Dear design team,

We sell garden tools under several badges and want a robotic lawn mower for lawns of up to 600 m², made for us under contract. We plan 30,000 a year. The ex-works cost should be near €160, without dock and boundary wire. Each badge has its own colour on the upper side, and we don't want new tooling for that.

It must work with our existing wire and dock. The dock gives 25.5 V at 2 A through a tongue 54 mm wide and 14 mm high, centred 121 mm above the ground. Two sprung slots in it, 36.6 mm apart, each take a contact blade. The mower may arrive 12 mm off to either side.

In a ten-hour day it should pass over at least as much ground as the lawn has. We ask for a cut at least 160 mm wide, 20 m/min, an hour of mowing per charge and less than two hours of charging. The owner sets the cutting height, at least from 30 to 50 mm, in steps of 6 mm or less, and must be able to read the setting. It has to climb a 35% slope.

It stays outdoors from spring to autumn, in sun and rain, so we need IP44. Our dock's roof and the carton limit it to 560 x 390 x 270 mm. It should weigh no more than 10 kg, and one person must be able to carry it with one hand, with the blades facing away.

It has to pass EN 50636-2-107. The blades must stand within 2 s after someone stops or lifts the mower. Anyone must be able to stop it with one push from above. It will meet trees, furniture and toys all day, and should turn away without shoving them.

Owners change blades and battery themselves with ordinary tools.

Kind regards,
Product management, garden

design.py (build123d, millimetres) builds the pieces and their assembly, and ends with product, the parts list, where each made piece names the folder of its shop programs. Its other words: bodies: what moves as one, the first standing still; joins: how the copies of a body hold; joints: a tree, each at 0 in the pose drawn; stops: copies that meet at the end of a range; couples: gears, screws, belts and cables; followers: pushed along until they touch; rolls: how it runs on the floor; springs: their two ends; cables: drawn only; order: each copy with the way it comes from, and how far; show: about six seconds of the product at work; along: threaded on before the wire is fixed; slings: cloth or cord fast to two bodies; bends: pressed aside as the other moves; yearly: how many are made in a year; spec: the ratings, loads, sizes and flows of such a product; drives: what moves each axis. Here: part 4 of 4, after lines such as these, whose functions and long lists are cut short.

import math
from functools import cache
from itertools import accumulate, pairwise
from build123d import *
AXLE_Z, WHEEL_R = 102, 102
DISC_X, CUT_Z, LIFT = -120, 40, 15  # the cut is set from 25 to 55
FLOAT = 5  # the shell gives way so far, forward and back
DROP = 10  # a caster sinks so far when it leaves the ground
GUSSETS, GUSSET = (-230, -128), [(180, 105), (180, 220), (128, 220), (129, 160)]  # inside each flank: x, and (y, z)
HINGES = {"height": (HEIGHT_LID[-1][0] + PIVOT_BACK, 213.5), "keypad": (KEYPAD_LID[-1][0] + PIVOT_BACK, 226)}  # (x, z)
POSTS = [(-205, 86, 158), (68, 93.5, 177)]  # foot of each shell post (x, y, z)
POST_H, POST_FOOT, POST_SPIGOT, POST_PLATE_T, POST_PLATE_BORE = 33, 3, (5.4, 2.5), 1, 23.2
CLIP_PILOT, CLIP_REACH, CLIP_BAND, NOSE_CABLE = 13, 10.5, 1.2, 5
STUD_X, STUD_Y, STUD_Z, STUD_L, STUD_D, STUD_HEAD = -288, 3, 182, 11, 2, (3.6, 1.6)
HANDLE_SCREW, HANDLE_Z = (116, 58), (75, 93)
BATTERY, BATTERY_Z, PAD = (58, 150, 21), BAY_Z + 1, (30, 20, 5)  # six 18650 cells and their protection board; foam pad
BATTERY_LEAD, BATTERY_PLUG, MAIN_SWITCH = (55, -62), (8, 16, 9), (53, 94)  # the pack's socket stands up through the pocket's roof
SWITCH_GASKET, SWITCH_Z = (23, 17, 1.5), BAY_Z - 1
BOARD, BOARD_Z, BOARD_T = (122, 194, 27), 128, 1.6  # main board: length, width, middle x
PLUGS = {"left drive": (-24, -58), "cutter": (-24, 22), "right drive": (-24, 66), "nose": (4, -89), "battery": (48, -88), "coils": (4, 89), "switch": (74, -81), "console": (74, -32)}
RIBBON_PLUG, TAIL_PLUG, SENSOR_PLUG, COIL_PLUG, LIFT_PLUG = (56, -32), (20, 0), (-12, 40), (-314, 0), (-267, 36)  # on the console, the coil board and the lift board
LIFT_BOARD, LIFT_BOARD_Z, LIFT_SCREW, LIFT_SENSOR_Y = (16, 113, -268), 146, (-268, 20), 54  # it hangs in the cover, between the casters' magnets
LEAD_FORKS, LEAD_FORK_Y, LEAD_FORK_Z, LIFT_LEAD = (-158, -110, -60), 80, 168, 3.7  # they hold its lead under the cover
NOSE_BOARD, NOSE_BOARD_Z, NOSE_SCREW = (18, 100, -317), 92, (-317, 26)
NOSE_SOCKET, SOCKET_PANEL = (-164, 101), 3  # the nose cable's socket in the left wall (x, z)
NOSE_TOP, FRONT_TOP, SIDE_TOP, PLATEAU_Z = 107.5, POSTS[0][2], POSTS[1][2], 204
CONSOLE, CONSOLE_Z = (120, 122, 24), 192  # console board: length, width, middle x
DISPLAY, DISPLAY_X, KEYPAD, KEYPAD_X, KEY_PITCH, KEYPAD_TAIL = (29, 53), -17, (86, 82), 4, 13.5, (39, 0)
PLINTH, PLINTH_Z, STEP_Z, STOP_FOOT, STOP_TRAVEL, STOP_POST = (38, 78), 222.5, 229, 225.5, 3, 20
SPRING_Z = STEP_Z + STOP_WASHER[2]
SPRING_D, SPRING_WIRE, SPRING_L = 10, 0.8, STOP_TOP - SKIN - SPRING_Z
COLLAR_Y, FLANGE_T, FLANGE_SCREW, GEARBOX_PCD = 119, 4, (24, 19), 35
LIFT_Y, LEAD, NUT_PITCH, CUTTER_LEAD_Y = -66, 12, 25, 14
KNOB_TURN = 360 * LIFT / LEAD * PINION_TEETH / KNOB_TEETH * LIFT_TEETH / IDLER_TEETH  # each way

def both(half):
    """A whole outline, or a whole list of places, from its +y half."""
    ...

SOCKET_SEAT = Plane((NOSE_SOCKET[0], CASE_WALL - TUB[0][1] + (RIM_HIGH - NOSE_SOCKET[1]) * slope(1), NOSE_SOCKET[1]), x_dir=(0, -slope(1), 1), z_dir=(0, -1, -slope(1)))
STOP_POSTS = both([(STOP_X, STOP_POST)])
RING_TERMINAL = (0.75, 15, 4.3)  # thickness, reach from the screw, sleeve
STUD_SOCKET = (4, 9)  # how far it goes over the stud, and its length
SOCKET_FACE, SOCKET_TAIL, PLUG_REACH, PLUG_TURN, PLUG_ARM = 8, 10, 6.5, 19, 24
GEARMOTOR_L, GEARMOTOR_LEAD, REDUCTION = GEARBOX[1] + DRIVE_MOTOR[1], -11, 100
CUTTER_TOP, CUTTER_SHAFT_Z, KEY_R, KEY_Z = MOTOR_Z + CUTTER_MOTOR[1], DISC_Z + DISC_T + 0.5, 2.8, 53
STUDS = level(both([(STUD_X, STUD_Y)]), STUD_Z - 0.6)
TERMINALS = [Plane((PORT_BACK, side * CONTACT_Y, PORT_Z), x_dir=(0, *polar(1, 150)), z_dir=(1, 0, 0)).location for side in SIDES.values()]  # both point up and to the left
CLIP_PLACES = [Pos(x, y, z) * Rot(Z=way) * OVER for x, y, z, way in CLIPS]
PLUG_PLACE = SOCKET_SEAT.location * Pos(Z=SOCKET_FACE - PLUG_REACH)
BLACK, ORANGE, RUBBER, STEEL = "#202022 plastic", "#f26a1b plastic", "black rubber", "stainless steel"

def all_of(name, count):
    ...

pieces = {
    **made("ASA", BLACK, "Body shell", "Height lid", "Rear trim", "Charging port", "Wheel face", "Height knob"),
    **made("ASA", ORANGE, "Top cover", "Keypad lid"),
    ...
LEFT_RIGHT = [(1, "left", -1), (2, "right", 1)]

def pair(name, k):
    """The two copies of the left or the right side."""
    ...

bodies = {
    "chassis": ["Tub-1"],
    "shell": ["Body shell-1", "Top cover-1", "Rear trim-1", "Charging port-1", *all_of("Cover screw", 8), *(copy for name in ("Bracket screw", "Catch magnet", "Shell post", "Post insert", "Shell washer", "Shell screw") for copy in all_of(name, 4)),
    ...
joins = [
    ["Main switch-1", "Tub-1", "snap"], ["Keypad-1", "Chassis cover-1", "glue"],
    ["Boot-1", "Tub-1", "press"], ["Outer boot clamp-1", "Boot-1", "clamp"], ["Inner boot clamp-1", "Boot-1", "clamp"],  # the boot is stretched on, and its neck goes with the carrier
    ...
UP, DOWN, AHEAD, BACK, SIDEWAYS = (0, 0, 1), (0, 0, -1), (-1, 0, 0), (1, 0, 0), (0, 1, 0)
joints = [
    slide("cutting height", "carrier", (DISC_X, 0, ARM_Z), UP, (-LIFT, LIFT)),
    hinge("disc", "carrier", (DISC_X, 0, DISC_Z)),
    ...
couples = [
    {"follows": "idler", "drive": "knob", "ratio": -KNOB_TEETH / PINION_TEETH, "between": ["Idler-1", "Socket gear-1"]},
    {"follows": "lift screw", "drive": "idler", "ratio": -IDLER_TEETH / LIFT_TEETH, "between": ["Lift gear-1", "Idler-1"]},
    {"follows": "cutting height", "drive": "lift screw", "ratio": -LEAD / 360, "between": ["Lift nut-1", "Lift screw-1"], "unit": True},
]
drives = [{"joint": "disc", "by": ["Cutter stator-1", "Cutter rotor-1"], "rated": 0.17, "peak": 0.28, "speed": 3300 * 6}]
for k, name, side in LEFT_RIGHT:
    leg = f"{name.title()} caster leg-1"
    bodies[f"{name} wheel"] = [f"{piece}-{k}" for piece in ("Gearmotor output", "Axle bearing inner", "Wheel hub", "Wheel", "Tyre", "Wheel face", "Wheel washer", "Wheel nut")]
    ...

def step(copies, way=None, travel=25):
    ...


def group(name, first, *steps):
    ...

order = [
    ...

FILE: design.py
    group("shell", "Body shell-1", step(all_of("Magnet", 2), DOWN, 165), step(all_of("Catch magnet", 4), UP), step(all_of("Rain stud", 2), UP), step("@port", AHEAD, 50), step(all_of("Port screw", 2), UP, 50),
          step(all_of("Port nut", 2), DOWN, 85), *(step(f"@{name} hinge", DOWN, 185) for name in HINGES), step(all_of("Bracket screw", 4), DOWN, 175),
          step(all_of("Stud socket", 2), DOWN, 135), step(all_of("Cable clip", 2), DOWN, 140), step(all_of("Clip screw", 2), DOWN, 140)),
    step("@shell", UP, 200), step(all_of("Shell washer", 4), UP), step(all_of("Shell screw", 4), UP),
    {"put": ["Nose plug-1"], "path": [tuple(SOCKET_SEAT.z_dir * 8), (0, 0, -90)]},
    group("top cover", "Top cover-1", step("Rear trim-1", DOWN, 85), step(all_of("Trim screw", 2), DOWN, 85)),
    step("@top cover", UP, 160), step(all_of("Cover screw", 8), DOWN, 200), *(step(f"@{name} lid", UP) for name in HINGES),
]


def cable(d, finish, *points):
    """Points are (place, direction) on the chassis, or (body, place, direction)."""
    return {"d": d, "finish": finish, "through": [["chassis", *point][-3:] for point in points]}


def into(plug, dx=0):
    x, y = PLUGS[plug]
    return (x + dx, y, BOARD_Z + BOARD_T), DOWN


def over_the_edge(plug, x):
    """Up between the main board and the tub's wall, and down into a plug."""
    (px, py), side = PLUGS[plug], math.copysign(1, PLUGS[plug][1])
    return [((x, side * 101.8, BOARD_Z), UP), ((x, side * 101.8, 146), UP), ((px, py, 146), DOWN), into(plug)]


def point_of(place, spot, way):
    """A point of a cable that is given in a piece's own axes."""
    start = (place * Pos(*spot)).position
    return tuple(start), tuple((place * Pos(*spot) * Pos(*way)).position - start)


def through_clip(k, way):
    """Into a clip on the shell, and out of it."""
    return [("shell", *point_of(CLIP_PLACES[k], (CLIP_REACH, way * far, NOSE_CABLE / 2 + CLIP_BAND), (0, way, 0))) for far in (-5, 5)]


NOSE_SPLIT = Vector(through_clip(0, -1)[0][1]) + Vector(0, 5, 0)  # the nose cable's sheath ends here
LEFTWARD = (0, -1, 0)


def nose_core(finish, i, j, *start):
    """One of the nose cable's four cores, from a contact or a rain stud."""
    return cable(1.4, finish, *(("shell", *point) for point in start), ("shell", tuple(NOSE_SPLIT + Vector(0.8 * j, 0, 0.8 * i)), LEFTWARD))


def ribbon_wire(dy):
    """It lies folded forward under the console, and is long enough to be plugged with the cover 200 above the tub."""
    (top_x, y), end_x, fold_x, upper, lower = RIBBON_PLUG, PLUGS["console"][0], -48, 180, 168
    run = [(top_x, CONSOLE_Z, DOWN), (top_x, upper + 6, DOWN), (top_x - 6, upper, AHEAD), (fold_x, upper, AHEAD), (fold_x - 6, (upper + lower) / 2, DOWN), (fold_x, lower, BACK),
           (end_x - 10, lower, BACK), (end_x, lower - 10, DOWN), (end_x, BOARD_Z + BOARD_T, DOWN)]
    return [((x, y + dy, z), way) for x, z, way in run]


# Supply: the pack, 22.2 V (25.2 V full), feeds the main board through a 10 A fuse and the main switch.
# Charging: the dock's 25.5 V, 2 A pass the nose contacts, a fuse, a transistor, a diode and a shunt, and then the main switch. The processor opens the transistor below 0 and above 45 C,
# and ends the charge at 25.2 V or 0.15 A; the dock also feeds the logic, so that a flat pack is woken.
# Rails: 22.2 V, 10 A for the three bridges, with a suppressor; 5 V, 1 A (step-down converter) for their gate drivers, Hall sensors and buzzer; 3.3 V, 0.8 A for the logic.
# Each motor has its own three-phase bridge of 60 V transistors (drives 2.5 A peak, cutter 4.5 A peak), and one eight-core lead with its phases and Hall sensors.
# The processor's timers chop the lower transistors; each Hall line has a pull-up and a filter capacitor.
# The stop switch turns off the soft-start transistor and drops the relay behind it, which puts a brake resistor across the bridges: the disc stands within 2 s. The processor reads that rail back.
# The relay's 12 V coil has a series resistor, and pulls in from 18 to 25.2 V.
# Bumps: a three-axis Hall chip on the console under each of the shell's magnets. Lifting: a Hall sensor on the lift board beside each caster's magnet, whose line is pulled down so that a broken lead stops the blades; tipping: the tilt chip.
# The lift board's lead runs to the console; its two signals, the stop line, display, keys and bump sensors run in the console's ribbon.
# Each boundary coil reaches its amplifier by a twisted pair. The charging contacts and the rain studs share one cable of four cores, which is plugged into the tub from below.
# The ribbon is drawn wire by wire, and the plugs on the boards' leads are left out
cables = [
    *(cable(5, RUBBER, ((GEARMOTOR_LEAD, side * (COLLAR_Y - GEARMOTOR_L - 1), AXLE_Z), (0, -side, 0)), ((-27, side * 10, AXLE_Z + 1), (-1, 0, 0.2)), ((-46, side * 35, 130), UP), ((-46, side * 35, 146), UP),
            ((*PLUGS[f"{name} drive"], 146), DOWN), into(f"{name} drive")) for k, name, side in LEFT_RIGHT),
    cable(5, RUBBER, ("carrier", (DISC_X + 18, CUTTER_LEAD_Y, CUTTER_TOP + 4), BACK), ((-68, CUTTER_LEAD_Y, 122), BACK), ((-48, 4, 146), UP), ((*PLUGS["cutter"], 146), DOWN), into("cutter")),
    cable(4.5, "red rubber", ((*BATTERY_LEAD, BATTERY_Z + BATTERY[2] + BATTERY_PLUG[2]), UP), ((58, -44, 116), SIDEWAYS), ((75, -27, 116), BACK), ((92, -46, 116), LEFTWARD),
          ((62, -82, 116), (-1, -0.3, 0)), *over_the_edge("battery", 22)),  # with a loop, so that its plug comes out of the hatch with the pack
    cable(4.5, "red rubber", ((*MAIN_SWITCH, SWITCH_Z + 17), UP), ((48, 66, 108), LEFTWARD), ((44, -60, 108), LEFTWARD), *over_the_edge("switch", 50)),
    *(cable(1.4, finish, *ribbon_wire(dy)) for dy, finish in zip(range(-13, 14, 2), ("red plastic", *["grey plastic"] * 13)) if dy not in (-11, -7)),
    cable(0.3, "clear", ((*KEYPAD_TAIL, PLATEAU_Z), DOWN), ((*KEYPAD_TAIL, 180), DOWN), ((KEYPAD_TAIL[0] - 8, 0, 180), UP), ((*TAIL_PLUG, CONSOLE_Z - 1), AHEAD)),  # through the board, to a socket that a finger reaches
    cable(LIFT_LEAD, "grey plastic", ((*LIFT_PLUG, LIFT_BOARD_Z - 2), BACK), ((-245, LIFT_PLUG[1] + 3, 141), (1, 0.4, 0)), ((-192, LEAD_FORK_Y - 3, 143), (1, 0.3, 0.1)), ((-174, LEAD_FORK_Y, 156), (0.4, 0, 1)),
          *(((x, LEAD_FORK_Y, LEAD_FORK_Z), BACK) for x in LEAD_FORKS), ((-30, 62, LEAD_FORK_Z), (1, -1, 0)), ((*SENSOR_PLUG, CONSOLE_Z - 8), UP), ((*SENSOR_PLUG, CONSOLE_Z), UP)),
    *(cable(2.5, "yellow rubber", ((COIL_PLUG[0], 2 * k, NOSE_BOARD_Z + BOARD_T + 2), BACK), ((-250, 5 + 2 * k, 95), BACK), ((-160, 101.5, 112 + 1.5 * k), BACK), ((-70, 101.5, 112 + 1.5 * k), BACK),
            ((-24, 101.5, 154 + 1.5 * k), BACK), into("coils", 2.5 * k)) for k in (1, -1)),
    cable(3.2, RUBBER, point_of(SOCKET_SEAT.location, (0, 0, -SOCKET_TAIL), DOWN), ((NOSE_SOCKET[0], -86, NOSE_SOCKET[1] + 11), UP), ((-138, -101.5, 122), BACK), ((-70, -101.5, 122), BACK), ((-28, -101.5, 154), BACK), into("nose")),
    cable(NOSE_CABLE, RUBBER, ("shell", tuple(NOSE_SPLIT), LEFTWARD), *through_clip(0, -1), ("shell", (-285, -102, 152), (1, -0.9, 0)), ("shell", (GUSSETS[0], -138, 139), BACK), *through_clip(1, -1),
          ("shell", (-148, -138, 152), DOWN), point_of(PLUG_PLACE, (PLUG_ARM, 0, PLUG_TURN), AHEAD)),  # with a loop for the shell's float
    *(nose_core(finish, -1, j, point_of(place, (RING_TERMINAL[1], 0, RING_TERMINAL[2] / 2), BACK)) for place, j, finish in zip(TERMINALS, (-1, 1), (RUBBER, "red rubber"))),
    *(nose_core("yellow rubber", 1, y / STUD_Y, ((x, y, z - STUD_L + STUD_SOCKET[0] - STUD_SOCKET[1]), DOWN), ((x - 8 + y / 2, y - 2, 158 - y / 3), (-1, -0.4, 0))) for x, y, z in STUDS),
]

product = {
    "name": "Robotic lawn mower",
    "yearly": 30000,
    "pieces": pieces,
    "bodies": bodies,
    "joins": joins,
    "joints": joints,
    "couples": couples,
    "drives": drives,
    "stops": [
        {"joint": "stop", "at": 0, "between": ["Stop bar-1", "Chassis cover-1"]},
        {"joint": "stop", "at": STOP_TRAVEL, "between": ["Stop button-1", "Chassis cover-1"]},
        *({"joint": "knob", "at": end, "between": ["Height knob-1", "Chassis cover-1"]} for end in (-KNOB_TURN, KNOB_TURN)),
        *({"joint": f"{name} caster.slide", "at": at, "between": [f"{piece}-{k}", f"Stem bush-{bush}"]} for k, name, side in LEFT_RIGHT for at, piece, bush in ((0, "Stem washer", 2 * k - 1), (DROP, "Stem cap", 2 * k))),
        {"joint": "bump", "at": FLOAT, "between": ["Body shell-1", "Tub-1"]},
        {"joint": "bump", "at": -FLOAT, "between": ["Top cover-1", "Chassis cover-1"]},
        *({"joint": f"{name} lid", "at": 0, "between": [f"Keeper-{2 * k}", f"Catch magnet-{2 * k}"]} for k, name in enumerate(HINGES, 1)),
    ],
    "bends": [[buffer, "Body shell-1"] for buffer in all_of("Buffer", 2)],
    "followers": [
        {"joint": "detent", "between": ["Detent ball-1", "Socket gear-1"], "toward": -1},
        {"joint": "stop switch", "between": ["Stop plunger-1", "Stop bar-1"], "toward": -1},
    ],
    "springs": [
        *({"copy": f"Stop spring-{k}", "from": ["chassis", (x, y, SPRING_Z)], "to": ["stop button", (x, y, SPRING_Z + SPRING_L)]} for k, (x, y) in enumerate(STOP_POSTS, 1)),
        *({"copy": f"Shell post-{k}", "from": ["chassis", (x, y, z)], "to": ["shell", (x, y, z + POST_H)]} for k, (x, y, z) in enumerate(both(POSTS), 1)),  # rubber columns that bend, not coils
    ],
    "slings": [["Boot-1", "chassis", "carrier"]],  # a rubber boot that rolls, and is never taut
    "rolls": {"along": AHEAD, "wheels": [wheel for k, name, side in LEFT_RIGHT for wheel in ([f"{name} wheel", f"Tyre-{k}"], [f"{name} caster wheel", *pair("Caster wheel half", k)])]},
    "cables": cables,
    "order": order,
    "show": [
        {"move": {"height lid": 70, "keypad lid": 80}, "seconds": 0.8},
        {"move": {"knob": 100}, "seconds": 0.8},
        {"move": {"height lid": 0, "keypad lid": 0}, "seconds": 0.6},
        {"move": {"roll": 700, "disc": -3600}, "seconds": 2.2, "steady": True},
        {"move": {"bump": 4}, "seconds": 0.2},
        {"move": {"bump": 0, "roll": 400, "disc": -5400, "left caster.turn": -180, "right caster.turn": 180}, "seconds": 1.2},
        {"move": {"stop": STOP_TRAVEL}, "seconds": 0.3},
    ],
    "spec": {"size": [500, 355, 240], "grams": 9000, "volts": 22.2, "watts": 50, "ip": 44, "run_hours": 1,
             "loads": [{"on": "Handle-1", "newtons": 180, "way": BACK, "at": (132, 0, sum(HANDLE_Z) / 2)}]},  # it is carried nose down: twice its weight
}
